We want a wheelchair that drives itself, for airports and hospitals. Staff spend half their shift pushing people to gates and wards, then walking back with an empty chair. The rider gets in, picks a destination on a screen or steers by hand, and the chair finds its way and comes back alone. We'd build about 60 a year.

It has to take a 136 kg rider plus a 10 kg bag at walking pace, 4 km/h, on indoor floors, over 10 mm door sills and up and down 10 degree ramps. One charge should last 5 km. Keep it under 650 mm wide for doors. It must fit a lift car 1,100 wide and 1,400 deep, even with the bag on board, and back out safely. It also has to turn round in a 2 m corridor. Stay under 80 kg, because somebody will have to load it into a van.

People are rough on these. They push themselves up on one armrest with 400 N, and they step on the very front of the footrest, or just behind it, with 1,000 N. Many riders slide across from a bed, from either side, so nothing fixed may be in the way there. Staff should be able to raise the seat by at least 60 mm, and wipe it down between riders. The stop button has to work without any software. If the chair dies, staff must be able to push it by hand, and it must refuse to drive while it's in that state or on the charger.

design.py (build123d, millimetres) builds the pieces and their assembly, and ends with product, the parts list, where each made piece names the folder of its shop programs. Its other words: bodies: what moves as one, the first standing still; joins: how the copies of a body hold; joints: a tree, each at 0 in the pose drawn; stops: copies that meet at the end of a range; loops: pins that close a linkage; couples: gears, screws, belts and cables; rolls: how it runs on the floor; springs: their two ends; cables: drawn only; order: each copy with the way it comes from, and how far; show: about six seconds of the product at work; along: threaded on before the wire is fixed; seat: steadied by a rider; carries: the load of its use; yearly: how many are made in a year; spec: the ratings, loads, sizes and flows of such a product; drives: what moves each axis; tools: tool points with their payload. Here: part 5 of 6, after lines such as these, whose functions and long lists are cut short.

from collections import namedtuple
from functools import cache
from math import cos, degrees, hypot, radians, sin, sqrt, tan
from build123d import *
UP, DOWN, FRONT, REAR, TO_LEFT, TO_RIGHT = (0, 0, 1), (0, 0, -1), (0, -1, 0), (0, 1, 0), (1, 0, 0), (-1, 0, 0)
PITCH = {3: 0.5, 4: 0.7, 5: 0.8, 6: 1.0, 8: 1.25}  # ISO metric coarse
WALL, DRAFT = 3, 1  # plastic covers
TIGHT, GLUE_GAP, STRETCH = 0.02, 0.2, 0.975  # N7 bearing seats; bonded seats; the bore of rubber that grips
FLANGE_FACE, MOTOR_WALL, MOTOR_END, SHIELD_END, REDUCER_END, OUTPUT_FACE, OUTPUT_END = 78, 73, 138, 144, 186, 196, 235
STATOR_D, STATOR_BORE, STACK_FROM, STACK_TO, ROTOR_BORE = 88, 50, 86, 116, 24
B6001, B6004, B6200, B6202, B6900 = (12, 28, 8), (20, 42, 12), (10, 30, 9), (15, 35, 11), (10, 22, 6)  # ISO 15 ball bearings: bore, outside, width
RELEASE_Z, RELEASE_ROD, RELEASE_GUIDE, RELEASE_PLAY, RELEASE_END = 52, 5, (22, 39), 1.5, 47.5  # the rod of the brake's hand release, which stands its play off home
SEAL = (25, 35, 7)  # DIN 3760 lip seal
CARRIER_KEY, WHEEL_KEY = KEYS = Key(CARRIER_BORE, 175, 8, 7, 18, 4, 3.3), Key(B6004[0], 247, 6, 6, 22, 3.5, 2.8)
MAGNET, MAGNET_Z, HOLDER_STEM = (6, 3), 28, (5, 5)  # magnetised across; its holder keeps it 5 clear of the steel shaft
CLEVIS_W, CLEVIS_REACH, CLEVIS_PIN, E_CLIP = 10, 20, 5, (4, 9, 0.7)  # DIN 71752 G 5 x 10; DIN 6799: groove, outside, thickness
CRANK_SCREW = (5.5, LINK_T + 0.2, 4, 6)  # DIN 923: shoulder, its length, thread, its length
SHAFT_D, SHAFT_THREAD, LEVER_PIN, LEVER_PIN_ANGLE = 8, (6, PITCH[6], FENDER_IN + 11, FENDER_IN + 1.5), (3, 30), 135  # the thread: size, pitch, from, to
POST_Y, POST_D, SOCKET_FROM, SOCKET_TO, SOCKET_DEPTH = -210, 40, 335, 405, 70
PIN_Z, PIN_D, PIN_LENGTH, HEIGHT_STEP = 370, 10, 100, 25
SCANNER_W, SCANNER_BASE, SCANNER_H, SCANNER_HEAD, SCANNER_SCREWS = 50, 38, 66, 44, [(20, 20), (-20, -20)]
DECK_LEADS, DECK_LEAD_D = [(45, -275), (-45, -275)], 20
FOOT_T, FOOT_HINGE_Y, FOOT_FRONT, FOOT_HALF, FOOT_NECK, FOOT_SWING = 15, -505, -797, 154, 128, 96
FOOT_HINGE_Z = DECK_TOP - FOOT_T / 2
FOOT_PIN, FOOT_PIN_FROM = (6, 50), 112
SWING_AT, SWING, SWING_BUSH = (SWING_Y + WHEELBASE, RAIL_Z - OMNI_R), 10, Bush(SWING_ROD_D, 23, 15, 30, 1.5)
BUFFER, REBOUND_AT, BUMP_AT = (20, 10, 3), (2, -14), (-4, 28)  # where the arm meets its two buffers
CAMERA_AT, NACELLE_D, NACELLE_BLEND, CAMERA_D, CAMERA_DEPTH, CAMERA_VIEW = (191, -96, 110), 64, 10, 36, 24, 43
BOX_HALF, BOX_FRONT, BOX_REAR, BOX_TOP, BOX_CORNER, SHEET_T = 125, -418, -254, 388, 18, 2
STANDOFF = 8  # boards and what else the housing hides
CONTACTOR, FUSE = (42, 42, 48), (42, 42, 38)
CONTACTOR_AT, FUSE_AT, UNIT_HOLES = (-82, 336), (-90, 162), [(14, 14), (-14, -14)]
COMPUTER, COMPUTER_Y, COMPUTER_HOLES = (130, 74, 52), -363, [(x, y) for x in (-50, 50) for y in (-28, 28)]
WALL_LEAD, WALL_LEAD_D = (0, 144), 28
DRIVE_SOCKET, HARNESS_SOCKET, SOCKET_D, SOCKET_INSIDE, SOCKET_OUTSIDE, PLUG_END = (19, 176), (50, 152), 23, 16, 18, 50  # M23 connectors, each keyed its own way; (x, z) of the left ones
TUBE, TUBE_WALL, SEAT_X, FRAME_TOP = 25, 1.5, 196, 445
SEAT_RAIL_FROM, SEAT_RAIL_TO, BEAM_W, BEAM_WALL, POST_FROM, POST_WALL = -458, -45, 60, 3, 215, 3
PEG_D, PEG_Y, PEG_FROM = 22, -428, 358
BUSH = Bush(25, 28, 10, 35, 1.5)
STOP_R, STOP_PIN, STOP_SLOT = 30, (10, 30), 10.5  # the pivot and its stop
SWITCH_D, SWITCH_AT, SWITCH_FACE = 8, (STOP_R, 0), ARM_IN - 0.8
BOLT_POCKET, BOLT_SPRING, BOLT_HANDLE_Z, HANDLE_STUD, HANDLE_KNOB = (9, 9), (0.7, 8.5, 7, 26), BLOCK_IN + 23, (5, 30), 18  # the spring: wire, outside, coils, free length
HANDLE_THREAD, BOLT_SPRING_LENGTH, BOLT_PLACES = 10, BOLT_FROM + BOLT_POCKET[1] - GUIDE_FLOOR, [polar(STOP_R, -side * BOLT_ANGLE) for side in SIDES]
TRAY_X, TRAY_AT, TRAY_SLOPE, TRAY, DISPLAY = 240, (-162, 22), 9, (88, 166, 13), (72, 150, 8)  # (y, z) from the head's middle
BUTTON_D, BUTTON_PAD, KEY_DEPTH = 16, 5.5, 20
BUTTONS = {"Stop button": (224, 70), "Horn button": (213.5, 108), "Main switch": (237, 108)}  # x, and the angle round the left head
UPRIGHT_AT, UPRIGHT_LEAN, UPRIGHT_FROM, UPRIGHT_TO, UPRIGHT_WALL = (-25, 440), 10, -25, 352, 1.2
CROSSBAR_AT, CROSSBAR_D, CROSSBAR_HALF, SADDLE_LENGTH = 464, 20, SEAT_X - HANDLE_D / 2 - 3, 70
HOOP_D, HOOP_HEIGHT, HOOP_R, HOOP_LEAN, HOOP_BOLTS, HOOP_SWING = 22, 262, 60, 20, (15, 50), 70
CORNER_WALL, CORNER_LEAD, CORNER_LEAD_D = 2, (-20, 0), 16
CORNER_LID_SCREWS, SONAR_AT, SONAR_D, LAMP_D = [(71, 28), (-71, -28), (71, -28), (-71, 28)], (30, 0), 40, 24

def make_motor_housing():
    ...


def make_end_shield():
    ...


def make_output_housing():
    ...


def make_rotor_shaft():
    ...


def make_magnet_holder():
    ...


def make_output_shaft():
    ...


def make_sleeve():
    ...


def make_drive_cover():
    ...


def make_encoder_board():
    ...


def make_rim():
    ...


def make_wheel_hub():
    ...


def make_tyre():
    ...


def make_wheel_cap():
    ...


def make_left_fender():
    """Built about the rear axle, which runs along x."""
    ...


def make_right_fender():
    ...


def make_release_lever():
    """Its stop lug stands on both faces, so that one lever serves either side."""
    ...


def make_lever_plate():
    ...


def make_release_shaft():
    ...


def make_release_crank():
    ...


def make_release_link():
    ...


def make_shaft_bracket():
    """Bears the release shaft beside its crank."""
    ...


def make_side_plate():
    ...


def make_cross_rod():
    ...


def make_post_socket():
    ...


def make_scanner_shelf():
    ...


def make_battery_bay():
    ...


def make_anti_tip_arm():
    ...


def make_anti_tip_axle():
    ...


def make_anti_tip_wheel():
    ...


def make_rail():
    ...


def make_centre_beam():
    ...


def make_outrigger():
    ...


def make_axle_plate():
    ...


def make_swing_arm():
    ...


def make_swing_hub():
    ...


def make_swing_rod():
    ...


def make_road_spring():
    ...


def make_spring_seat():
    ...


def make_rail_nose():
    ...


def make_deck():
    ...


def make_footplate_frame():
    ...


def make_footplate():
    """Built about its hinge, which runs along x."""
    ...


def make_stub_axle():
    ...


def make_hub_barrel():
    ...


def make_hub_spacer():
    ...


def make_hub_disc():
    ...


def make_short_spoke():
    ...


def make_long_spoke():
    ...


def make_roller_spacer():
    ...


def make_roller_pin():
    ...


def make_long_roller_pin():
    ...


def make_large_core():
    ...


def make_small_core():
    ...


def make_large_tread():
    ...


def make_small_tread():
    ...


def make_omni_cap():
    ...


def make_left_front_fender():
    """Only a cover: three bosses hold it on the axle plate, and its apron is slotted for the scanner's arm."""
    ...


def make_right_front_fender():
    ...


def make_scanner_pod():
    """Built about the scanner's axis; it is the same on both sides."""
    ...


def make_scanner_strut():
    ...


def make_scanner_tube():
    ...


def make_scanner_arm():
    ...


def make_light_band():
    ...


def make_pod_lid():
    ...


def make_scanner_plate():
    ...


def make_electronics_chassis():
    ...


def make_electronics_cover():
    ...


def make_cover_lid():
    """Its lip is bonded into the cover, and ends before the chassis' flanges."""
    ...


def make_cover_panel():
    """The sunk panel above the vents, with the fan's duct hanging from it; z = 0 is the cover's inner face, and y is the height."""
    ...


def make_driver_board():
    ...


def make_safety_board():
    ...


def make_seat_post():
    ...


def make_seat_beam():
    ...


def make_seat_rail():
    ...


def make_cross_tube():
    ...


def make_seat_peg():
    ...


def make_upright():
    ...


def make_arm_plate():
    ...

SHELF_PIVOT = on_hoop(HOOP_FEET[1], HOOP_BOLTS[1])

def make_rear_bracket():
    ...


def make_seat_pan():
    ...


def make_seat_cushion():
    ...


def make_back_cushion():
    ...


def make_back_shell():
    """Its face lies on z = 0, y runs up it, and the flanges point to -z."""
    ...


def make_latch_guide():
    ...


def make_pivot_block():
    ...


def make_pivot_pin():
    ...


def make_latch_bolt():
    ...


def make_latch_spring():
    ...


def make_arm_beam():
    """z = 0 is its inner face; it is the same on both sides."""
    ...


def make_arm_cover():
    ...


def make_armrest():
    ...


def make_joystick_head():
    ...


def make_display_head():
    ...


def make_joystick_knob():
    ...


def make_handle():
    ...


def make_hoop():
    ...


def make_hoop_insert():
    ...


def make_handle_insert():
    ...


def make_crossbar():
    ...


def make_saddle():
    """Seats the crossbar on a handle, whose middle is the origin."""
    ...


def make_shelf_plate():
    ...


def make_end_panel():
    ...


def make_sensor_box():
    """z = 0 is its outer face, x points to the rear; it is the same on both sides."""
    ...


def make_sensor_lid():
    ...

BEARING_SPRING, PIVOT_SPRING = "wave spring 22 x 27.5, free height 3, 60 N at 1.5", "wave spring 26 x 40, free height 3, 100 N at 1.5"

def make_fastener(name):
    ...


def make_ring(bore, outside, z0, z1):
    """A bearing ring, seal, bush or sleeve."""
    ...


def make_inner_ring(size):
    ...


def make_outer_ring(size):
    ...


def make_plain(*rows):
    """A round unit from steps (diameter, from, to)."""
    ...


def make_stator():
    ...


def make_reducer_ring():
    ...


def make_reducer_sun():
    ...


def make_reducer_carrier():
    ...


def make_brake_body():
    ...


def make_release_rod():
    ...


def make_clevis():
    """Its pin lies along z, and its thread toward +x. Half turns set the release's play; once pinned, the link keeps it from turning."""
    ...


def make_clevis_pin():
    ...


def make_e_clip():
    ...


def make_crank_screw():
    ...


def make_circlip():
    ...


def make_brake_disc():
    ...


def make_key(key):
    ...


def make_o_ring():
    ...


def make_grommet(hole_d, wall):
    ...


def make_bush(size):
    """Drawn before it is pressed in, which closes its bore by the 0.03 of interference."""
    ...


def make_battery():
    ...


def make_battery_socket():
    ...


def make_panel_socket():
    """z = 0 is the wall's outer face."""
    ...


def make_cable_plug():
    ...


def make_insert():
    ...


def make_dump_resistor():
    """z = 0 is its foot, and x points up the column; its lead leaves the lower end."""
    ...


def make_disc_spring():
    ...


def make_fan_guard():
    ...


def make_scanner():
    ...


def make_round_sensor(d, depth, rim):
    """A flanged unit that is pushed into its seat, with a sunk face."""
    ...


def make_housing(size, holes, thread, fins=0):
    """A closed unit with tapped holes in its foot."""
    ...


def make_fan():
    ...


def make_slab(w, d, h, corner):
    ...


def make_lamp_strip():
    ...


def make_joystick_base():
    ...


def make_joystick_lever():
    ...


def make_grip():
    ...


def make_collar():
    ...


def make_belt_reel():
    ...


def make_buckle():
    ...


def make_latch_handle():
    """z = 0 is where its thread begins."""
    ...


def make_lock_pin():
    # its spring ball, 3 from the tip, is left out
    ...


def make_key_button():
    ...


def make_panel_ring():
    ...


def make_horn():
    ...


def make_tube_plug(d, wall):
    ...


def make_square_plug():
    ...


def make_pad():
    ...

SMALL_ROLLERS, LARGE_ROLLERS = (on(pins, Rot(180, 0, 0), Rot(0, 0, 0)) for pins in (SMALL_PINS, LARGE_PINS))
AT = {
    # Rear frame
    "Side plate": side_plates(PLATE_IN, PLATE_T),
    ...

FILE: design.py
STANDARD = {
    "Socket screw": "ISO7380 M8x20", "Resistor screw": "ISO7380 M4x10", "Anti-tip washer": "large washer ISO 7093 M6", "Anti-tip screw": "ISO7380 M6x12", "Tail screw": "ISO4762 M8x30",
    "Shelf screw": "ISO4762 M6x25", "Bay screw": "ISO7380 M4x16", "Connector screw": "TAPPING 3.5x9.5", "Tie screw": "ISO4762 M5x70",
    "Bearing spring": BEARING_SPRING, "Brake screw": "ISO4762 M4x35", "Encoder screw": "TAPPING 2.9x6.5", "Drive cover screw": "ISO4762 M3x50", "Drive screw": "ISO4762 M5x16",
    "Wheel washer": "large washer DIN 440 M8", "Wheel screw": "ISO7380 M8x20", "Rim screw": "ISO7380 M6x20", "Fender screw": "ISO7380 M4x16", "Lever washer": "NYLON M6",
    "Lever spring": "DIN137 M6", "Shaft bracket screw": "ISO7380 M4x16", "Lever nut": "ISO7040 M6", "Coupling screw": "ISO4762 M8x25",
    "Swing washer": "large washer DIN 440 M8", "Swing screw": "ISO7380 M8x16", "Spring screw": "ISO7380 M5x20",
    "Stub washer": "large washer DIN 440 M8", "Stub screw": "ISO4762 M8x20", "Disc screw": "ISO7380 M5x12", "Spoke screw": "ISO7380 M4x12",
    "Roller screw": "ISO7380-2 M6x8", "Hub washer": "large washer DIN 7349 M8", "Hub screw": "ISO7380 M8x20", "Pod screw": "TAPPING 4.2x16",
    "Front fender screw": "TAPPING 4.2x22", "Dome screw": "ISO7380 M5x20", "Strut screw": "ISO7380 M6x16", "Scanner plate screw": "ISO7380 M4x10",
    "Scanner screw": "ISO7380 M3x8", "Rear scanner screw": "ISO4762 M3x18", "Nose screw": "TAPPING 3.5x13",
    "Lid screw": "TAPPING 3.5x13", "Deck screw": "TAPPING 4.8x32", "Board screw": "ISO7380 M3x6", "Unit screw": "ISO7380 M4x8",
    "Computer screw": "ISO7380 M4x8", "Fan screw": "TAPPING 3.5x25", "Cover screw": "TAPPING 4.2x9.5", "Pan screw": "TAPPING 4.2x13",
    "Back bolt": "ISO4762 M6x40", "Back nut": "ISO7040 M6", "Belt screw": "ISO7380 M8x16", "Block screw": "ISO4762 M6x16",
    "Pivot nut": "ISO10511 M20x1.5", "Pivot spring": PIVOT_SPRING, "Arm cover screw": "TAPPING 4.2x16", "Armrest screw": "ISO4762 M6x16",
    "Head screw": "TAPPING 4.2x19", "Joystick screw": "TAPPING 2.9x9.5", "Crossbar screw": "ISO7380 M6x40", "Hoop washer": "NYLON M6",
    "Friction washer": "friction washer PA6 6.4 x 30", "Hoop bolt": "ISO7380 M6x35", "Shelf pivot": "ISO4762 M6x40", "Hoop nut": "ISO7040 M6",
    "Panel bolt": "ISO7380 M5x35", "Panel nut": "ISO7040 M5", "Sensor box screw": "TAPPING 4.2x16", "Sensor lid screw": "TAPPING 3.5x13",
}

if __name__ == "__main__":
    assembly = Compound(children=[
        *[at * make_side_plate() for at in AT["Side plate"]],  # Side plate
        *[at * make_cross_rod() for at in AT["Cross rod"]],  # Cross rod
        *[at * make_post_socket() for at in AT["Post socket"]],  # Post socket
        *[at * make_fastener(STANDARD["Socket screw"]) for at in AT["Socket screw"]],  # Socket screw
        *[at * make_dump_resistor() for at in AT["Dump resistor"]],  # Dump resistor
        *[at * make_fastener(STANDARD["Resistor screw"]) for at in AT["Resistor screw"]],  # Resistor screw
        *[at * make_scanner_shelf() for at in AT["Scanner shelf"]],  # Scanner shelf
        *[at * make_anti_tip_arm() for at in AT["Anti-tip arm"]],  # Anti-tip arm
        *[at * make_anti_tip_axle() for at in AT["Anti-tip axle"]],  # Anti-tip axle
        *[at * make_anti_tip_wheel() for at in AT["Anti-tip wheel"]],  # Anti-tip wheel
        *[at * make_fastener(STANDARD["Anti-tip washer"]) for at in AT["Anti-tip washer"]],  # Anti-tip washer
        *[at * make_fastener(STANDARD["Anti-tip screw"]) for at in AT["Anti-tip screw"]],  # Anti-tip screw
        *[at * make_fastener(STANDARD["Tail screw"]) for at in AT["Tail screw"]],  # Tail screw
        *[at * make_fastener(STANDARD["Shelf screw"]) for at in AT["Shelf screw"]],  # Shelf screw
        *[at * make_battery_bay() for at in AT["Battery bay"]],  # Battery bay
        *[at * make_fastener(STANDARD["Bay screw"]) for at in AT["Bay screw"]],  # Bay screw
        *[at * make_insert() for at in AT["Bay insert"]],  # Bay insert
        *[at * make_battery_socket() for at in AT["Battery socket"]],  # Battery socket
        *[at * make_fastener(STANDARD["Connector screw"]) for at in AT["Connector screw"]],  # Connector screw
        *[at * make_battery() for at in AT["Battery"]],  # Battery
        *[at * make_motor_housing() for at in AT["Motor housing"]],  # Motor housing
        *[at * make_stator() for at in AT["Stator"]],  # Stator
        *[at * make_ring(ROTOR_BORE, STATOR_BORE - 1, STACK_FROM, STACK_TO) for at in AT["Rotor"]],  # Rotor
        *[at * make_rotor_shaft() for at in AT["Rotor shaft"]],  # Rotor shaft
        *[at * make_outer_ring(B6001) for at in AT["Rotor bearing outer"]],  # Rotor bearing outer
        *[at * make_inner_ring(B6001) for at in AT["Rotor bearing inner"]],  # Rotor bearing inner
        *[at * make_end_shield() for at in AT["End shield"]],  # End shield
        *[at * make_fastener(STANDARD["Bearing spring"]) for at in AT["Bearing spring"]],  # Bearing spring
        *[at * make_o_ring() for at in AT["Shield O-ring"]],  # Shield O-ring
        *[at * make_reducer_ring() for at in AT["Reducer ring"]],  # Reducer ring
        *[at * make_reducer_sun() for at in AT["Reducer sun"]],  # Reducer sun
        *[at * make_reducer_carrier() for at in AT["Reducer carrier"]],  # Reducer carrier
        *[at * make_output_housing() for at in AT["Output housing"]],  # Output housing
        *[at * make_output_shaft() for at in AT["Output shaft"]],  # Output shaft
        *[at * make_outer_ring(B6004) for at in AT["Wheel bearing outer"]],  # Wheel bearing outer
        *[at * make_inner_ring(B6004) for at in AT["Wheel bearing inner"]],  # Wheel bearing inner
        *[at * make_circlip() for at in AT["Wheel circlip"]],  # Wheel circlip
        *[at * make_sleeve() for at in AT["Sleeve"]],  # Sleeve
        *[at * make_ring(*SEAL[:2], OUTPUT_END - SEAL[2], OUTPUT_END) for at in AT["Lip seal"]],  # Lip seal
        *[at * make_key(CARRIER_KEY) for at in AT["Carrier key"]],  # Carrier key
        *[at * make_key(WHEEL_KEY) for at in AT["Wheel key"]],  # Wheel key
        *[at * make_fastener(STANDARD["Tie screw"]) for at in AT["Tie screw"]],  # Tie screw
        *[at * make_brake_body() for at in AT["Brake body"]],  # Brake body
        *[at * make_brake_disc() for at in AT["Brake disc"]],  # Brake disc
        *[at * make_release_rod() for at in AT["Release rod"]],  # Release rod
        *[at * make_fastener(STANDARD["Brake screw"]) for at in AT["Brake screw"]],  # Brake screw
        *[at * make_magnet_holder() for at in AT["Magnet holder"]],  # Magnet holder
        *[at * make_plain((MAGNET[0], 0, MAGNET[1])) for at in AT["Encoder magnet"]],  # Encoder magnet
        *[at * make_drive_cover() for at in AT["Drive cover"]],  # Drive cover
        *[at * make_encoder_board() for at in AT["Encoder board"]],  # Encoder board
        *[at * make_fastener(STANDARD["Encoder screw"]) for at in AT["Encoder screw"]],  # Encoder screw
        *[at * make_grommet(12, WALL) for at in AT["Drive grommet"]],  # Drive grommet
        *[at * make_fastener(STANDARD["Drive cover screw"]) for at in AT["Drive cover screw"]],  # Drive cover screw
        *[at * make_fastener(STANDARD["Drive screw"]) for at in AT["Drive screw"]],  # Drive screw
        *[at * make_wheel_hub() for at in AT["Wheel hub"]],  # Wheel hub
        *[at * make_rim() for at in AT["Rim"]],  # Rim
        *[at * make_fastener(STANDARD["Rim screw"]) for at in AT["Rim screw"]],  # Rim screw
        *[at * make_tyre() for at in AT["Tyre"]],  # Tyre
        *[at * make_fastener(STANDARD["Wheel washer"]) for at in AT["Wheel washer"]],  # Wheel washer
        *[at * make_fastener(STANDARD["Wheel screw"]) for at in AT["Wheel screw"]],  # Wheel screw
        *[at * make_wheel_cap() for at in AT["Wheel cap"]],  # Wheel cap
        *[at * make_lever_plate() for at in AT["Lever plate"]],  # Lever plate
        *[at * make_release_shaft() for at in AT["Release shaft"]],  # Release shaft
        *[at * make_release_crank() for at in AT["Release crank"]],  # Release crank
        *[at * make_release_link() for at in AT["Release link"]],  # Release link
        *[at * make_crank_screw() for at in AT["Crank screw"]],  # Crank screw
        *[at * make_clevis() for at in AT["Clevis"]],  # Clevis
        *[at * make_clevis_pin() for at in AT["Clevis pin"]],  # Clevis pin
        *[at * make_e_clip() for at in AT["Clevis clip"]],  # Clevis clip
        *[at * make_shaft_bracket() for at in AT["Shaft bracket"]],  # Shaft bracket
        *[at * make_fastener(STANDARD["Shaft bracket screw"]) for at in AT["Shaft bracket screw"]],  # Shaft bracket screw
        *[at * make_plain((LEVER_PIN[0] + 0.05, 0, LEVER_PIN[1])) for at in AT["Lever pin"]],  # Lever pin
        *[at * make_left_fender() for at in AT["Left fender"]],  # Left fender
        *[at * make_right_fender() for at in AT["Right fender"]],  # Right fender
        *[at * make_fastener(STANDARD["Fender screw"]) for at in AT["Fender screw"]],  # Fender screw
        *[at * make_release_lever() for at in AT["Release lever"]],  # Release lever
        *[at * make_fastener(STANDARD["Lever washer"]) for at in AT["Lever washer"]],  # Lever washer
        *[at * make_fastener(STANDARD["Lever spring"]) for at in AT["Lever spring"]],  # Lever spring
        *[at * make_fastener(STANDARD["Lever nut"]) for at in AT["Lever nut"]],  # Lever nut
        *[at * make_rail() for at in AT["Rail"]],  # Rail
        *[at * make_centre_beam() for at in AT["Centre beam"]],  # Centre beam
        *[at * make_outrigger() for at in AT["Outrigger"]],  # Outrigger
        *[at * make_axle_plate() for at in AT["Axle plate"]],  # Axle plate
        *[at * make_fastener(STANDARD["Coupling screw"]) for at in AT["Coupling screw"]],  # Coupling screw
        *[at * make_rail_nose() for at in AT["Rail nose"]],  # Rail nose
        *[at * make_pad() for at in AT["Footplate pad"]],  # Footplate pad
        *[at * make_deck() for at in AT["Deck"]],  # Deck
        *[at * make_footplate() for at in AT["Footplate"]],  # Footplate
        *[at * make_footplate_frame() for at in AT["Footplate frame"]],  # Footplate frame
        *[at * make_plain((FOOT_PIN[0], 0, FOOT_PIN[1])) for at in AT["Footplate pin"]],  # Footplate pin
        *[at * make_swing_rod() for at in AT["Swing rod"]],  # Swing rod
        *[at * make_swing_arm() for at in AT["Swing arm"]],  # Swing arm
        *[at * make_swing_hub() for at in AT["Swing hub"]],  # Swing hub
        *[at * make_bush(SWING_BUSH) for at in AT["Swing bush"]],  # Swing bush
        *[at * make_fastener(STANDARD["Swing washer"]) for at in AT["Swing washer"]],  # Swing washer
        *[at * make_fastener(STANDARD["Swing screw"]) for at in AT["Swing screw"]],  # Swing screw
        *[at * make_road_spring() for at in AT["Road spring"]],  # Road spring
        *[at * make_spring_seat() for at in AT["Spring seat"]],  # Spring seat
        *[at * make_plain((5, -16, 0)) for at in AT["Spring stud"]],  # Spring stud
        *[at * make_fastener(STANDARD["Spring screw"]) for at in AT["Spring screw"]],  # Spring screw
        *[at * make_slab(*BUFFER, 1) for at in AT["Buffer"]],  # Buffer
        *[at * make_stub_axle() for at in AT["Stub axle"]],  # Stub axle
        *[at * make_fastener(STANDARD["Stub washer"]) for at in AT["Stub washer"]],  # Stub washer
        *[at * make_fastener(STANDARD["Stub screw"]) for at in AT["Stub screw"]],  # Stub screw
        *[at * make_hub_barrel() for at in AT["Hub barrel"]],  # Hub barrel
        *[at * make_outer_ring(B6202) for at in AT["Hub bearing outer"]],  # Hub bearing outer
        *[at * make_inner_ring(B6202) for at in AT["Hub bearing inner"]],  # Hub bearing inner
        *[at * make_hub_spacer() for at in AT["Hub spacer"]],  # Hub spacer
        *[at * make_hub_disc() for at in AT["Hub disc"]],  # Hub disc
        *[at * make_fastener(STANDARD["Disc screw"]) for at in AT["Disc screw"]],  # Disc screw
        *[at * make_short_spoke() for at in AT["Short spoke"]],  # Short spoke
        *[at * make_long_spoke() for at in AT["Long spoke"]],  # Long spoke
        *[at * make_fastener(STANDARD["Spoke screw"]) for at in AT["Spoke screw"]],  # Spoke screw
        *[at * make_roller_pin() for at in AT["Roller pin"]],  # Roller pin
        *[at * make_long_roller_pin() for at in AT["Long roller pin"]],  # Long roller pin
        *[at * make_fastener(STANDARD["Roller screw"]) for at in AT["Roller screw"]],  # Roller screw
        *[at * make_outer_ring(B6900) for at in AT["Roller bearing outer"]],  # Roller bearing outer
        *[at * make_inner_ring(B6900) for at in AT["Roller bearing inner"]],  # Roller bearing inner
        *[at * make_outer_ring(B6200) for at in AT["Cup bearing outer"]],  # Cup bearing outer
        *[at * make_inner_ring(B6200) for at in AT["Cup bearing inner"]],  # Cup bearing inner
        *[at * make_roller_spacer() for at in AT["Roller spacer"]],  # Roller spacer
        *[at * make_large_core() for at in AT["Large core"]],  # Large core
        *[at * make_large_tread() for at in AT["Large tread"]],  # Large tread
        *[at * make_small_core() for at in AT["Small core"]],  # Small core
        *[at * make_small_tread() for at in AT["Small tread"]],  # Small tread
        *[at * make_fastener(STANDARD["Hub washer"]) for at in AT["Hub washer"]],  # Hub washer

        *[at * make_fastener(STANDARD["Hub screw"]) for at in AT["Hub screw"]],  # Hub screw
        *[at * make_omni_cap() for at in AT["Omni cap"]],  # Omni cap
        *[at * make_left_front_fender() for at in AT["Left front fender"]],  # Left front fender
        *[at * make_right_front_fender() for at in AT["Right front fender"]],  # Right front fender
        *[at * make_scanner_pod() for at in AT["Scanner pod"]],  # Scanner pod
        *[at * make_fastener(STANDARD["Pod screw"]) for at in AT["Pod screw"]],  # Pod screw
        *[at * make_fastener(STANDARD["Front fender screw"]) for at in AT["Front fender screw"]],  # Front fender screw
        *[at * make_fastener(STANDARD["Dome screw"]) for at in AT["Dome screw"]],  # Dome screw
        *[at * make_scanner_strut() for at in AT["Scanner strut"]],  # Scanner strut
        *[at * make_scanner_tube() for at in AT["Scanner tube"]],  # Scanner tube
        *[at * make_scanner_arm() for at in AT["Scanner arm"]],  # Scanner arm
        *[at * make_fastener(STANDARD["Strut screw"]) for at in AT["Strut screw"]],  # Strut screw
        *[at * make_fastener(STANDARD["Scanner plate screw"]) for at in AT["Scanner plate screw"]],  # Scanner plate screw
        *[at * make_scanner() for at in AT["Scanner"]],  # Scanner
        *[at * make_scanner_plate() for at in AT["Scanner plate"]],  # Scanner plate
        *[at * make_fastener(STANDARD["Scanner screw"]) for at in AT["Scanner screw"]],  # Scanner screw
        *[at * make_fastener(STANDARD["Rear scanner screw"]) for at in AT["Rear scanner screw"]],  # Rear scanner screw
        *[at * make_fastener(STANDARD["Nose screw"]) for at in AT["Nose screw"]],  # Nose screw
        *[at * make_lamp_strip() for at in AT["Lamp strip"]],  # Lamp strip
        *[at * make_light_band() for at in AT["Light band"]],  # Light band
        *[at * make_pod_lid() for at in AT["Pod lid"]],  # Pod lid
        *[at * make_fastener(STANDARD["Lid screw"]) for at in AT["Lid screw"]],  # Lid screw
        *[at * make_round_sensor(CAMERA_D, CAMERA_DEPTH, CAMERA_D + 6) for at in AT["Camera"]],  # Camera
        *[at * make_electronics_chassis() for at in AT["Electronics chassis"]],  # Electronics chassis
        *[at * make_fastener(STANDARD["Deck screw"]) for at in AT["Deck screw"]],  # Deck screw
        *[at * make_ring(3, 4.2, 0, STANDOFF) for at in AT["Standoff"]],  # Standoff
        *[at * make_grommet(WALL_LEAD_D, SHEET_T) for at in AT["Wall grommet"]],  # Wall grommet
        *[at * make_panel_socket() for at in AT["Drive socket"]],  # Drive socket
        *[at * make_panel_socket() for at in AT["Harness socket"]],  # Harness socket
        *[at * make_ring(SOCKET_D, 29, -4, 0) for at in AT["Socket ring"]],  # Socket ring
        *[at * make_cable_plug() for at in AT["Drive plug"]],  # Drive plug
        *[at * make_cable_plug() for at in AT["Harness plug"]],  # Harness plug
        *[at * make_grommet(DECK_LEAD_D, WALL + SHEET_T) for at in AT["Floor grommet"]],  # Floor grommet
        *[at * make_driver_board() for at in AT["Driver board"]],  # Driver board
        *[at * make_safety_board() for at in AT["Safety board"]],  # Safety board
        *[at * make_fastener(STANDARD["Board screw"]) for at in AT["Board screw"]],  # Board screw
        *[at * make_housing(CONTACTOR, tuple(UNIT_HOLES), 4) for at in AT["Contactor"]],  # Contactor
        *[at * make_housing(FUSE, tuple(UNIT_HOLES), 4) for at in AT["Main fuse"]],  # Main fuse
        *[at * make_horn() for at in AT["Horn"]],  # Horn
        *[at * make_panel_ring() for at in AT["Horn nut"]],  # Horn nut
        *[at * make_fastener(STANDARD["Unit screw"]) for at in AT["Unit screw"]],  # Unit screw
        *[at * make_housing(COMPUTER, tuple(COMPUTER_HOLES), 4, fins=13) for at in AT["Computer"]],  # Computer
        *[at * make_fastener(STANDARD["Computer screw"]) for at in AT["Computer screw"]],  # Computer screw
        *[at * make_electronics_cover() for at in AT["Electronics cover"]],  # Electronics cover
        *[at * make_cover_lid() for at in AT["Cover lid"]],  # Cover lid
        *[at * make_cover_panel() for at in AT["Cover panel"]],  # Cover panel
        *[at * make_fan() for at in AT["Fan"]],  # Fan
        *[at * make_fan_guard() for at in AT["Fan guard"]],  # Fan guard
        *[at * make_fastener(STANDARD["Fan screw"]) for at in AT["Fan screw"]],  # Fan screw
        *[at * make_fastener(STANDARD["Cover screw"]) for at in AT["Cover screw"]],  # Cover screw
        *[at * make_lock_pin() for at in AT["Post pin"]],  # Post pin
        *[at * make_seat_post() for at in AT["Seat post"]],  # Seat post
        *[at * make_seat_beam() for at in AT["Seat beam"]],  # Seat beam
        *[at * make_seat_rail() for at in AT["Seat rail"]],  # Seat rail
        *[at * make_cross_tube() for at in AT["Cross tube"]],  # Cross tube
        *[at * make_seat_peg() for at in AT["Seat peg"]],  # Seat peg
        *[at * make_arm_plate() for at in AT["Arm plate"]],  # Arm plate
        *[at * make_rear_bracket() for at in AT["Rear bracket"]],  # Rear bracket
        *[at * make_upright() for at in AT["Upright"]],  # Upright
        *[at * make_tube_plug(PEG_D, TUBE_WALL) for at in AT["Peg plug"]],  # Peg plug
        *[at * make_tube_plug(POST_D, POST_WALL) for at in AT["Post plug"]],  # Post plug
        *[at * make_tube_plug(TUBE, UPRIGHT_WALL) for at in AT["Upright plug"]],  # Upright plug
        *[at * make_square_plug() for at in AT["Seat rail plug"]],  # Seat rail plug
        *[at * make_seat_pan() for at in AT["Seat pan"]],  # Seat pan
        *[at * make_fastener(STANDARD["Pan screw"]) for at in AT["Pan screw"]],  # Pan screw
        *[at * make_slab(120, 100, 1, 10) for at in AT["Seat switch"]],  # Seat switch
        *[at * make_seat_cushion() for at in AT["Seat cushion"]],  # Seat cushion
        *[at * make_back_shell() for at in AT["Back shell"]],  # Back shell
        *[at * make_fastener(STANDARD["Back bolt"]) for at in AT["Back bolt"]],  # Back bolt
        *[at * make_fastener(STANDARD["Back nut"]) for at in AT["Back nut"]],  # Back nut
        *[at * make_back_cushion() for at in AT["Back cushion"]],  # Back cushion
        *[at * make_belt_reel() for at in AT["Belt reel"]],  # Belt reel
        *[at * make_buckle() for at in AT["Belt buckle"]],  # Belt buckle
        *[at * make_fastener(STANDARD["Belt screw"]) for at in AT["Belt screw"]],  # Belt screw
        *[at * make_pivot_block() for at in AT["Pivot block"]],  # Pivot block
        *[at * make_fastener(STANDARD["Block screw"]) for at in AT["Block screw"]],  # Block screw
        *[at * make_plain((STOP_PIN[0], 0, STOP_PIN[1])) for at in AT["Stop pin"]],  # Stop pin
        *[at * make_plain((SWITCH_D, -40, 0)) for at in AT["Arm switch"]],  # Arm switch
        *[at * make_latch_bolt() for at in AT["Latch bolt"]],  # Latch bolt
        *[at * make_latch_guide() for at in AT["Latch guide"]],  # Latch guide
        *[at * make_latch_spring() for at in AT["Latch spring"]],  # Latch spring
        *[at * make_latch_handle() for at in AT["Latch handle"]],  # Latch handle
        *[at * make_pivot_pin() for at in AT["Pivot pin"]],  # Pivot pin
        *[at * make_fastener(STANDARD["Pivot nut"]) for at in AT["Pivot nut"]],  # Pivot nut
        *[at * make_bush(BUSH) for at in AT["Pivot bush"]],  # Pivot bush
        *[at * make_fastener(STANDARD["Pivot spring"]) for at in AT["Pivot spring"]],  # Pivot spring
        *[at * make_arm_beam() for at in AT["Arm beam"]],  # Arm beam
        *[at * make_arm_cover() for at in AT["Arm cover"]],  # Arm cover
        *[at * make_fastener(STANDARD["Arm cover screw"]) for at in AT["Arm cover screw"]],  # Arm cover screw
        *[at * make_armrest() for at in AT["Armrest"]],  # Armrest
        *[at * make_fastener(STANDARD["Armrest screw"]) for at in AT["Armrest screw"]],  # Armrest screw
        *[at * make_display_head() for at in AT["Display head"]],  # Display head
        *[at * make_joystick_head() for at in AT["Joystick head"]],  # Joystick head
        *[at * make_fastener(STANDARD["Head screw"]) for at in AT["Head screw"]],  # Head screw
        *[at * make_slab(*DISPLAY, 8) for at in AT["Display"]],  # Display
        *[at * make_plain((BUTTON_D, -26, 0), (20, 0, 7), (29, 7, 17)) for at in AT["Stop button"]],  # Stop button
        *[at * make_panel_ring() for at in AT["Stop button nut"]],  # Stop button nut
        *[at * make_key_button() for at in AT["Horn button"]],  # Horn button
        *[at * make_panel_ring() for at in AT["Horn button nut"]],  # Horn button nut
        *[at * make_key_button() for at in AT["Main switch"]],  # Main switch
        *[at * make_panel_ring() for at in AT["Main switch nut"]],  # Main switch nut
        *[at * make_joystick_base() for at in AT["Joystick base"]],  # Joystick base
        *[at * make_joystick_lever() for at in AT["Joystick lever"]],  # Joystick lever
        *[at * make_fastener(STANDARD["Joystick screw"]) for at in AT["Joystick screw"]],  # Joystick screw
        *[at * make_joystick_knob() for at in AT["Joystick knob"]],  # Joystick knob
        *[at * make_handle() for at in AT["Handle"]],  # Handle
        *[at * make_collar() for at in AT["Collar"]],  # Collar
        *[at * make_grip() for at in AT["Grip"]],  # Grip
        *[at * make_handle_insert() for at in AT["Handle insert"]],  # Handle insert
        *[at * make_crossbar() for at in AT["Crossbar"]],  # Crossbar
        *[at * make_saddle() for at in AT["Saddle"]],  # Saddle
        *[at * make_ring(STRETCH * CROSSBAR_D, 30, -85, 85) for at in AT["Bar grip"]],  # Bar grip
        *[at * make_fastener(STANDARD["Crossbar screw"]) for at in AT["Crossbar screw"]],  # Crossbar screw
        *[at * make_hoop() for at in AT["Hoop"]],  # Hoop
        *[at * make_hoop_insert() for at in AT["Hoop insert"]],  # Hoop insert
        *[at * make_fastener(STANDARD["Hoop washer"]) for at in AT["Hoop washer"]],  # Hoop washer
        *[at * make_fastener(STANDARD["Friction washer"]) for at in AT["Friction washer"]],  # Friction washer
        *[at * make_fastener(STANDARD["Hoop bolt"]) for at in AT["Hoop bolt"]],  # Hoop bolt
        *[at * make_disc_spring() for at in AT["Shelf spring"]],  # Shelf spring
        *[at * make_fastener(STANDARD["Shelf pivot"]) for at in AT["Shelf pivot"]],  # Shelf pivot
        *[at * make_fastener(STANDARD["Hoop nut"]) for at in AT["Hoop nut"]],  # Hoop nut
        *[at * make_plain((6.1, 0, 28)) for at in AT["Shelf stop"]],  # Shelf stop
        *[at * make_shelf_plate() for at in AT["Shelf plate"]],  # Shelf plate
        *[at * make_end_panel() for at in AT["End panel"]],  # End panel
        *[at * make_slab(260, 16, 2, 4) for at in AT["Reflector"]],  # Reflector
        *[at * make_fastener(STANDARD["Panel bolt"]) for at in AT["Panel bolt"]],  # Panel bolt
        *[at * make_fastener(STANDARD["Panel nut"]) for at in AT["Panel nut"]],  # Panel nut
        *[at * make_sensor_box() for at in AT["Sensor box"]],  # Sensor box
        *[at * make_fastener(STANDARD["Sensor box screw"]) for at in AT["Sensor box screw"]],  # Sensor box screw
        *[at * make_sensor_lid() for at in AT["Sensor lid"]],  # Sensor lid
        *[at * make_fastener(STANDARD["Sensor lid screw"]) for at in AT["Sensor lid screw"]],  # Sensor lid screw
        *[at * make_grommet(CORNER_LEAD_D, SHEET_T) for at in AT["Lid grommet"]],  # Lid grommet
        *[at * make_round_sensor(SONAR_D, 22, SONAR_D + 6) for at in AT["Sonar"]],  # Sonar
        *[at * make_round_sensor(LAMP_D, 16, LAMP_D + 6) for at in AT["Tail lamp"]],  # Tail lamp
    ])


# ---------------------------------------------------------------- The product
def made(folder, material, finish):
    return {"folder": folder, "material": material, "finish": finish}


def unit(name, grams, finish, **more):
    return {"bought": name, "grams": grams, "finish": finish, **more}


def female(d, places, depth=8):
    return [{"male": False, "d": d, "pitch": PITCH[d], "from": [x, y, 0], "to": [x, y, depth]} for x, y in places]


def male(d, length):
    return {"male": True, "d": d, "pitch": PITCH[d], "from": [0, 0, 0], "to": [0, 0, length]}


def panel_thread(outside, start, end, d=BUTTON_D):
    return {"male": outside, "d": d, "pitch": 1, "from": [0, 0, start], "to": [0, 0, end]}


def connector(poles, socket):
    threads = [(True, -SOCKET_INSIDE, 0), (True, 3, SOCKET_OUTSIDE)] if socket else [(False, 8, SOCKET_OUTSIDE)]
    return unit(f"keyed M23 {'panel socket' if socket else 'cable plug'}, {poles}", 30 if socket else 45, "black plastic", threads=[panel_thread(*thread, SOCKET_D) for thread in threads])


def fastener(name):
    if name.startswith("ISO7380-2"):
        return unit("flanged button head screw ISO 7380-2 M6 x 8", 3.6, "blackened steel", material="bolt steel 23MnB4", threads=[male(6, -8)])
    if name.startswith("large washer"):
        return {"bought": name, "material": "mild steel S235", "finish": "zinc steel"}
    if name.startswith(("wave", "friction")):
        return {"bought": name, "material": "spring steel" if "wave" in name else "PA6", "finish": "blackened steel" if "wave" in name else "black plastic"}
    return {"bought": name} if name.startswith("NYLON") else {"bought": name, "finish": "blackened steel"}


MOTOR = "frameless brushless motor 88 x 30, 24 V 150 W, 0.95 N m, 1.9 peak, up to 2000 rpm, with Hall sensors and thermistor"
REDUCER = "two-stage planetary reducer 25:1, 110 across, 45 N m, 90 N m in an emergency stop"
BRAKE = "spring-applied disc brake 24 V 8 W, 3 N m, with self-resetting hand release (40 N; on up to 3 and free from 7 of its 12 stroke) and its break contact"
JOYSTICK = "self-centring two-axis Hall joystick 5 V"
DRIVE_POLES, HARNESS_POLES = "3 poles of 25 A and 16 of 2 A", "19 poles of 3 A"
PANEL_RING = unit("knurled panel ring M16 x 1", 2, "black plastic", material="PA6", threads=[panel_thread(False, -4, 0)])
PIECES = {
    "Side plate": made("side_plate", "aluminium 6061-T6", "black paint"),
    "Cross rod": made("cross_rod", "aluminium 6061-T6", "black paint"),
    "Post socket": made("post_socket", "aluminium 6061-T6", "black paint"),
    "Dump resistor": unit("aluminium-housed braking resistor 2.2 ohm, 150 W, 400 W for 15 s", 175, "aluminium"),
    "Scanner shelf": made("scanner_shelf", "aluminium 6061-T6", "black paint"),
    "Anti-tip arm": made("anti_tip_arm", "structural steel S355", "black paint"),
    "Anti-tip axle": made("anti_tip_axle", "stainless steel 303", "steel"),
    "Anti-tip wheel": made("anti_tip_wheel", "acetal (POM)", "black plastic"),
    "Battery bay": made("battery_bay", "PC-ABS V0", "black plastic"),
    "Bay insert": {"bought": "INSERT M4x4"},
    "Battery socket": unit("blade battery connector 60 A with two pilot contacts, keyed", 30, "black plastic", material="PBT-GF30"),
    "Battery": unit("lithium-ion battery pack 25.2 V 10 Ah with protection board, thermistor and charging socket, whose break contact lies between the pilot contacts", 2700, "dark grey plastic"),
    "Motor housing": made("motor_housing", "aluminium 6061-T6", "black paint"),
    "Stator": unit(MOTOR, 900, "copper"),
    "Rotor": unit(MOTOR, 320, "steel"),
    "Rotor shaft": made("rotor_shaft", "steel C45", "steel"),
    "Rotor bearing outer": {"bought": "BEARING 6001"},
    "Rotor bearing inner": {"bought": "BEARING 6001"},
    "End shield": made("end_shield", "aluminium 6061-T6", "black paint"),
    "Shield O-ring": {"bought": "ORING 84x2"},
    "Reducer ring": unit(REDUCER, 950, "blackened steel"),
    "Reducer sun": unit(REDUCER, 22, "steel"),
    "Reducer carrier": unit(REDUCER, 560, "steel"),
    "Output housing": made("output_housing", "aluminium 6061-T6", "black paint"),
    "Output shaft": made("output_shaft", "alloy steel 42CrMo4", "steel"),
    "Wheel bearing outer": {"bought": "BEARING 6004"},
    "Wheel bearing inner": {"bought": "BEARING 6004"},
    "Wheel circlip": unit("circlip DIN 472 42 x 1.75", 5, "blackened steel", material="spring steel", flexible=True),
    "Sleeve": made("sleeve", "stainless steel 303", "steel"),
    "Lip seal": unit("shaft seal DIN 3760 A 25 x 35 x 7", 7, "black rubber", material="rubber NBR"),
    "Carrier key": unit("parallel key DIN 6885 A 8 x 7 x 18", 7, "steel", material="steel C45"),
    "Wheel key": unit("parallel key DIN 6885 A 6 x 6 x 22", 6, "steel", material="steel C45"),
    "Brake body": unit(BRAKE, 380, "zinc steel"),
    "Brake disc": unit(BRAKE, 35, "steel"),
    "Release rod": unit(BRAKE, 4, "steel", threads=[{**male(RELEASE_ROD, 0), "from": [-RELEASE_END, 0, RELEASE_Z], "to": [-RELEASE_GUIDE[1], 0, RELEASE_Z]}]),
    "Magnet holder": made("magnet_holder", "aluminium 6061-T6", "aluminium"),
    "Encoder magnet": {"bought": "MAGNET 6x3"},
    "Drive cover": made("drive_cover", "PA12", "black plastic"),
    "Encoder board": made("encoder_board", "FR4", "green"),
    "Drive grommet": unit("cable grommet for a 12 hole", 1, "black rubber", material="rubber"),
    "Wheel hub": made("wheel_hub", "steel C45", "blackened steel"),
    "Rim": made("rim", "aluminium A356", "black paint"),
    "Tyre": made("tyre", "rubber NR", "black rubber"),
    "Wheel cap": made("wheel_cap", "PA12", "#303234 plastic"),
    "Lever plate": made("lever_plate", "structural steel S355", "black paint"),
    "Release shaft": made("release_shaft", "structural steel S355", "zinc steel"),
    "Release crank": made("release_crank", "structural steel S355", "zinc steel"),
    "Release link": made("release_link", "structural steel S355", "zinc steel"),
    "Crank screw": unit("shoulder screw DIN 923 M4 x 4", 2.3, "zinc steel", material="mild steel S235", threads=[male(CRANK_SCREW[2], -CRANK_SCREW[3])]),
    "Clevis": unit("clevis DIN 71752 G 5 x 10", 9, "zinc steel", material="free-cutting steel 11SMnPb30",
                   threads=[{"male": False, "d": RELEASE_ROD, "pitch": PITCH[RELEASE_ROD], "from": [CLEVIS_REACH, 0, 0], "to": [CLEVIS_REACH - 10, 0, 0]}]),
    "Clevis pin": unit("grooved clevis pin 5 x 12.5", 2.4, "zinc steel", material="free-cutting steel 11SMnPb30"),
    "Clevis clip": {"bought": "DIN6799 4"},
    "Shaft bracket": made("shaft_bracket", "PA12", "black plastic"),
    "Lever pin": unit("spring pin ISO 8752 3 x 30", 1, "blackened steel", material="spring steel"),
    "Left fender": made("left_fender", "PA12", "black plastic"),
    "Right fender": made("right_fender", "PA12", "black plastic"),
    "Release lever": made("release_lever", "PA12", "#c0182a plastic"),
    "Rail": made("rail", "aluminium 6061-T6", "black paint"),
    "Centre beam": made("centre_beam", "aluminium 6061-T6", "black paint"),
    "Outrigger": made("outrigger", "aluminium 6061-T6", "black paint"),
    "Axle plate": made("axle_plate", "aluminium 6061-T6", "black paint"),
    "Rail nose": made("rail_nose", "aluminium 6061-T6", "black paint"),
    "Footplate pad": {"bought": "FOOT 20x3"},
    "Deck": made("deck", "PA12", "black plastic"),
    "Footplate": made("footplate", "PA12", "#303234 plastic"),
    "Footplate frame": made("footplate_frame", "aluminium 6061-T6", "aluminium"),
    "Footplate pin": {"bought": "ISO2338 6x50"},
    "Swing rod": made("swing_rod", "hardened shaft steel", "blackened steel"),
    "Swing arm": made("swing_arm", "structural steel S355", "black paint"),
    "Swing hub": made("swing_hub", "structural steel S355", "black paint"),
    "Swing bush": unit("steel-backed PTFE flanged plain bearing 20 x 23 x 16.5", 16, "steel", material="steel DC01"),
    "Road spring": made("road_spring", "spring steel", "black paint"),
    "Spring seat": made("spring_seat", "aluminium 6061-T6", "aluminium"),
    "Spring stud": {"bought": "ROD M5x16"},
    "Buffer": unit("self-adhesive polyurethane buffer 20 x 10 x 3, 90 Shore A", 0.7, "black rubber", material="TPU"),
    "Stub axle": made("stub_axle", "alloy steel 42CrMo4", "blackened steel"),
    "Hub barrel": made("hub_barrel", "aluminium 6061-T6", "aluminium"),
    "Hub bearing outer": {"bought": "BEARING 6202"},
    "Hub bearing inner": {"bought": "BEARING 6202"},
    "Hub spacer": made("hub_spacer", "stainless steel 303", "steel"),
    "Hub disc": made("hub_disc", "aluminium 5052-H32", "black paint"),
    "Short spoke": made("short_spoke", "structural steel S355", "zinc steel"),
    "Long spoke": made("long_spoke", "structural steel S355", "zinc steel"),
    "Roller pin": made("roller_pin", "alloy steel 42CrMo4", "blackened steel"),
    "Long roller pin": made("long_roller_pin", "alloy steel 42CrMo4", "blackened steel"),
    "Roller bearing outer": {"bought": "BEARING 6900"},
    "Roller bearing inner": {"bought": "BEARING 6900"},
    "Cup bearing outer": {"bought": "BEARING 6200"},
    "Cup bearing inner": {"bought": "BEARING 6200"},
    "Roller spacer": made("roller_spacer", "stainless steel 303", "steel"),
    "Large core": made("large_core", "PA6", "black plastic"),
    "Large tread": made("large_tread", "rubber NR", "black rubber"),
    "Small core": made("small_core", "PA6", "black plastic"),
    "Small tread": made("small_tread", "rubber NR", "black rubber"),
    "Omni cap": made("omni_cap", "PA12", "#303234 plastic"),
    "Left front fender": made("left_front_fender", "PA12", "black plastic"),
    "Right front fender": made("right_front_fender", "PA12", "black plastic"),
    "Scanner pod": made("scanner_pod", "PA12", "black plastic"),
    "Scanner strut": made("scanner_strut", "structural steel S355", "black paint"),
    "Scanner tube": made("scanner_tube", "structural steel S355", "black paint"),
    "Scanner arm": made("scanner_arm", "structural steel S355", "black paint"),
    "Scanner": unit("laser scanner 270 deg 10 m, 12 V 2 W", 130, "black plastic", threads=female(3, SCANNER_SCREWS)),
    "Scanner plate": made("scanner_plate", "aluminium 5052-H32", "black paint"),
    "Lamp strip": unit("self-adhesive LED strip, blue, 12 V 2 W", 5, "#40a0ff plastic"),
    "Light band": made("light_band", "resin", "#58b0ff plastic"),
    "Pod lid": made("pod_lid", "PA12", "black plastic"),
    "Camera": unit("wide-angle camera module, 5 V 1 W", 40, "grey plastic"),
    "Electronics chassis": made("electronics_chassis", "aluminium 5052-H32", "black paint"),
    "Standoff": {"bought": "STANDOFF M3x8"},
    "Wall grommet": unit("cable grommet for a 28 hole", 3, "black rubber", material="rubber"),
    "Drive socket": connector(DRIVE_POLES, True),
    "Harness socket": connector(HARNESS_POLES, True),
    "Socket ring": unit("knurled panel ring M23 x 1", 2, "black plastic", material="PA6", threads=[panel_thread(False, -4, 0, SOCKET_D)]),
    "Drive plug": connector(DRIVE_POLES, False),
    "Harness plug": connector(HARNESS_POLES, False),
    "Floor grommet": unit("cable grommet for a 20 hole", 2, "black rubber", material="rubber"),
    "Driver board": made("driver_board", "FR4", "green"),
    "Safety board": made("safety_board", "FR4", "green"),
    "Contactor": unit("DC contactor 60 A, coil 24 V 2 W", 180, "black plastic", threads=female(4, UNIT_HOLES)),
    "Main fuse": unit("fuse block with 40 A MIDI fuse, 5 A blade fuse and minus bar", 50, "black plastic", threads=female(4, UNIT_HOLES)),
    "Horn": unit("panel buzzer 16 mm, 85 dB, 12 V 0.3 W", 8, "black plastic", threads=[panel_thread(True, -14, 0)]),
    "Horn nut": PANEL_RING,
    "Computer": unit("navigation computer with radio, CAN and inertial sensor, 12 V 20 W", 900, "aluminium", threads=female(4, COMPUTER_HOLES)),
    "Electronics cover": made("electronics_cover", "PC-ABS V0", "black plastic"),
    "Cover lid": made("cover_lid", "PA12", "black plastic"),
    "Cover panel": made("cover_panel", "PA12", "black plastic"),
    "Fan": unit("fan 60 x 15, 12 V 1 W", 35, "black plastic"),
    "Fan guard": unit("wire finger guard 60", 9, "zinc steel", material="mild steel S235"),
    "Post pin": unit("ball detent pin 10 x 100", 95, "steel", material="stainless steel 304"),
    "Seat post": made("seat_post", "structural steel S355", "black paint"),
    "Seat beam": made("seat_beam", "structural steel S355", "black paint"),
    "Seat rail": made("seat_rail", "structural steel S355", "black paint"),
    "Cross tube": made("cross_tube", "mild steel S235", "black paint"),
    "Seat peg": made("seat_peg", "mild steel S235", "black paint"),
    "Arm plate": made("arm_plate", "structural steel S355", "black paint"),
    "Rear bracket": made("rear_bracket", "structural steel S355", "black paint"),
    "Upright": made("upright", "structural steel S355", "black paint"),
    "Peg plug": unit("ribbed tube plug 22", 2, "black plastic", material="TPE"),
    "Post plug": unit("ribbed tube plug 40", 6, "black plastic", material="TPE"),
    "Upright plug": unit("ribbed tube plug 25", 2, "black plastic", material="TPE"),
    "Seat rail plug": unit("ribbed tube plug 25 x 25", 3, "black plastic", material="TPE"),
    "Seat pan": made("seat_pan", "aluminium 5052-H32", "black paint"),
    "Seat switch": unit("self-adhesive seat occupancy mat switch", 15, "grey plastic"),
    "Seat cushion": made("seat_cushion", "foam", "#26282a foam"),
    "Back shell": made("back_shell", "aluminium 5052-H32", "black paint"),
    "Back cushion": made("back_cushion", "foam", "#26282a foam"),
    "Belt reel": unit("lap belt with retractor", 450, "black plastic", threads=female(8, [(0, 0)], -14)),
    "Belt buckle": unit("lap belt buckle on a stalk", 160, "black plastic", threads=female(8, [(0, 0)], -14)),
    "Pivot block": made("pivot_block", "aluminium 6061-T6", "black paint"),
    "Stop pin": unit("hardened dowel pin ISO 8734 10 x 30", 18, "steel", material="bearing steel 100Cr6"),
    "Arm switch": unit("inductive proximity switch 8 x 40, 2 mm on all metals, normally closed, 12 V", 15, "steel"),
    "Latch bolt": made("latch_bolt", "alloy steel 42CrMo4", "blackened steel"),
    "Latch guide": made("latch_guide", "phosphor bronze", "bronze"),
    "Latch spring": made("latch_spring", "spring steel", "steel"),
    "Latch handle": unit("lever stud M5 with an 18 ball knob", 9, "black plastic", material="mild steel S235", threads=[male(HANDLE_STUD[0], -HANDLE_THREAD)]),
    "Pivot pin": made("pivot_pin", "alloy steel 42CrMo4", "blackened steel"),
    "Pivot bush": unit("steel-backed PTFE flanged plain bearing 25 x 28 x 11.5", 15, "steel", material="steel DC01"),
    "Arm beam": made("arm_beam", "aluminium 6061-T6", "black paint"),
    "Arm cover": made("arm_cover", "PC-ABS", "white plastic"),
    "Armrest": made("armrest", "aluminium A356", "black paint"),
    "Display head": made("display_head", "PA12", "black plastic"),
    "Joystick head": made("joystick_head", "PA12", "black plastic"),
    "Display": unit("touch display 6 inch, 5 V 3 W", 170, "#101820 plastic"),
    "Stop button": unit("latching emergency stop button 16 mm, two break contacts 24 V 3 A", 25, "#c0182a plastic", threads=[panel_thread(True, -14, 0)]),
    "Horn button": unit("momentary push switch 16 mm, 24 V 1 A", 12, "black plastic", threads=[panel_thread(True, -14, 0)]),
    "Main switch": unit("latching push switch 16 mm, 24 V 1 A", 14, "black plastic", threads=[panel_thread(True, -14, 0)]),
    **{f"{name} nut": PANEL_RING for name in BUTTONS},
    "Joystick base": unit(JOYSTICK, 60, "black plastic"),
    "Joystick lever": unit(JOYSTICK, 15, "black plastic"),
    "Joystick knob": made("joystick_knob", "PA12", "black plastic"),
    "Handle": made("handle", "structural steel S355", "#303234 paint"),
    "Collar": unit("quick-release tube clamp 25", 45, "black paint", material="aluminium 6061-T6"),
    "Grip": unit("handlebar grip 22 x 106", 60, "black rubber", material="rubber"),
    "Handle insert": made("handle_insert", "aluminium 6061-T6", "aluminium"),
    "Crossbar": made("crossbar", "aluminium 6061-T6", "black paint"),
    "Saddle": made("saddle", "PA12", "black plastic"),
    "Bar grip": unit("foam grip 20 x 170", 15, "black foam", material="foam"),
    "Hoop": made("hoop", "mild steel S235", "#303234 paint"),
    "Hoop insert": made("hoop_insert", "aluminium 6061-T6", "black paint"),
    "Shelf spring": unit("disc spring washer DIN 2093 18 x 6.2 x 0.8, free height 1.3, 780 N", 1.4, "blackened steel", material="spring steel"),
    "Shelf stop": unit("spring pin ISO 8752 6 x 28", 4, "blackened steel", material="spring steel"),
    "Shelf plate": made("shelf_plate", "aluminium 5052-H32", "black paint"),
    "End panel": made("end_panel", "ABS", "white plastic"),
    "Reflector": unit("self-adhesive red reflector strip", 10, "#d01818 plastic", material="acrylic"),
    "Sensor box": made("sensor_box", "PA12", "black plastic"),
    "Sensor lid": made("sensor_lid", "aluminium 5052-H32", "black paint"),
    "Lid grommet": unit("cable grommet for a 16 hole", 1, "black rubber", material="rubber"),
    "Sonar": unit("ultrasonic range sensor, 12 V 0.5 W", 35, "#a8b4d0 plastic"),
    "Tail lamp": unit("LED marker lamp, red, 12 V 0.5 W", 12, "#d01818 plastic"),
    **{name: fastener(size) for name, size in STANDARD.items()},
}

NAMES = ("left", "right")


def each(*pieces):
    return [f"{piece}-{n + 1}" for piece in pieces for n in range(len(AT[piece]))]


def of(k, *pieces):
    """The copies on side k: 0 is the left, 1 the right."""
    return [copy for piece in pieces for copy in each(piece)[k * len(AT[piece]) // 2:(k + 1) * len(AT[piece]) // 2]]


def paired(a, b, how):
    """Joins each copy of a to the copy of b that carries it."""
    return [[copy, each(b)[n * len(AT[b]) // len(AT[a])], how] for n, copy in enumerate(each(a))]


def spot(location):
    return [round(v, 4) for v in location.position]


def way(location, along=UP):
    return [round(v, 6) for v in (location * Pos(*along)).position - location.position]


def hinge(name, base, at, axis=TO_LEFT, **more):
    return {"name": name, "type": "hinge", "on": base, "moves": name, "at": list(at), "axis": list(axis), **more}


def slide(name, base, at, axis, travel, **more):
    return {"name": name, "type": "slide", "on": base, "moves": name, "at": list(at), "axis": list(axis), "range": [0, travel], **more}


def roller_number(size, n):
    """Counted from 1, the large rollers first."""
    return n + (len(LARGE_ROLLERS) if size == "Small" else 0)


def roller_rings(size, n, *rings):
    """The rings of a roller's two bearings."""
    near = len(LARGE_ROLLERS) + 2 * n - 1
    bearings = (("Roller", n), ("Cup", n)) if size == "Large" else (("Roller", near), ("Roller", near + 1))
    return [[f"{kind} bearing {ring}-{number}" for ring in rings] for kind, number in bearings]


ROLLERS = [(f"{size.lower()} roller {n + 1}", size, n, at) for size in ("Large", "Small") for n, at in enumerate(AT[f"{size} core"])]
SEAT_WELDMENT = each("Seat post", "Seat beam", "Seat rail", "Cross tube", "Seat peg", "Arm plate", "Rear bracket", "Upright")
BODIES = {
    "chassis": each("Side plate"),
    "footplate": each("Footplate", "Footplate frame"),
    "post pin": each("Post pin"),
    "seat": SEAT_WELDMENT + each(
        "Peg plug", "Post plug", "Upright plug", "Seat rail plug", "Seat pan", "Pan screw", "Seat switch", "Seat cushion", "Back shell", "Back bolt", "Back nut", "Back cushion", "Belt reel", "Belt buckle",
        "Belt screw", "Pivot block", "Block screw", "Stop pin", "Arm switch", "Latch guide", "Latch spring", "Pivot pin", "Pivot nut", "Pivot spring", "Handle", "Handle insert", "Collar", "Grip", "Crossbar", "Saddle", "Bar grip",
        "Crossbar screw", "Hoop washer", "Friction washer", "Hoop bolt", "Shelf spring", "Shelf pivot", "Hoop nut", "Sensor box", "Sensor box screw", "Sensor lid", "Sensor lid screw",
        "Lid grommet", "Sonar", "Tail lamp") + ["Hoop-1", *of(0, "Hoop insert")],
    "shelf": ["Hoop-2", *of(1, "Hoop insert")] + each("Shelf stop", "Shelf plate", "End panel", "Reflector", "Panel bolt", "Panel nut"),
    "joystick": each("Joystick lever", "Joystick knob"),
    **{name: [f"{size} core-{n + 1}", f"{size} tread-{n + 1}", *sum(roller_rings(size, n + 1, "outer"), [])] for name, size, n, _ in ROLLERS},
}
HEAD_PARTS = (each("Display head", "Display", *BUTTONS, *[f"{name} nut" for name in BUTTONS]), each("Joystick head", "Joystick base", "Joystick screw"))
# The backrest (90, 95 and 100 degrees) and the armrests (three heights) are set by moving bolts to other holes, and stand here as fixed
JOINTS = [
    hinge("footplate", "chassis", (0, FOOT_HINGE_Y, FOOT_HINGE_Z), TO_RIGHT, range=[0, FOOT_SWING]),
    slide("post pin", "chassis", (0, POST_Y, PIN_Z), TO_LEFT, PIN_LENGTH, comes_out=True),
    # pinned at 0, 25, 50 and 75; without its pin the seat sinks onto the socket
    {"name": "seat height", "type": "slide", "on": "chassis", "moves": "seat", "at": [0, POST_Y, PIN_Z], "axis": UP, "range": [SOCKET_TO - (FRAME_TOP - TUBE), 3 * HEIGHT_STEP],
     "after": {"post pin": PIN_LENGTH}, "comes_out": True, "holds_by": ["Post pin-1", "Seat post-1"]},
    hinge("shelf", "seat", (0, *SHELF_PIVOT), TO_RIGHT, range=[0, HOOP_SWING], holds_by=["Friction washer-1", "Hoop-2"]),
]
COUPLES, DRIVE_LIST, LOOPS, SPRINGS = [], [], [], []
STOPS = [{"joint": "footplate", "at": 0, "between": ["Footplate frame-1", "Footplate pad-2"]}, {"joint": "footplate", "at": FOOT_SWING, "between": ["Footplate-1", "Deck-1"]},
         *[{"joint": "shelf", "at": at, "between": ["Shelf stop-1", "Rear bracket-1"]} for at in (0, HOOP_SWING)]]
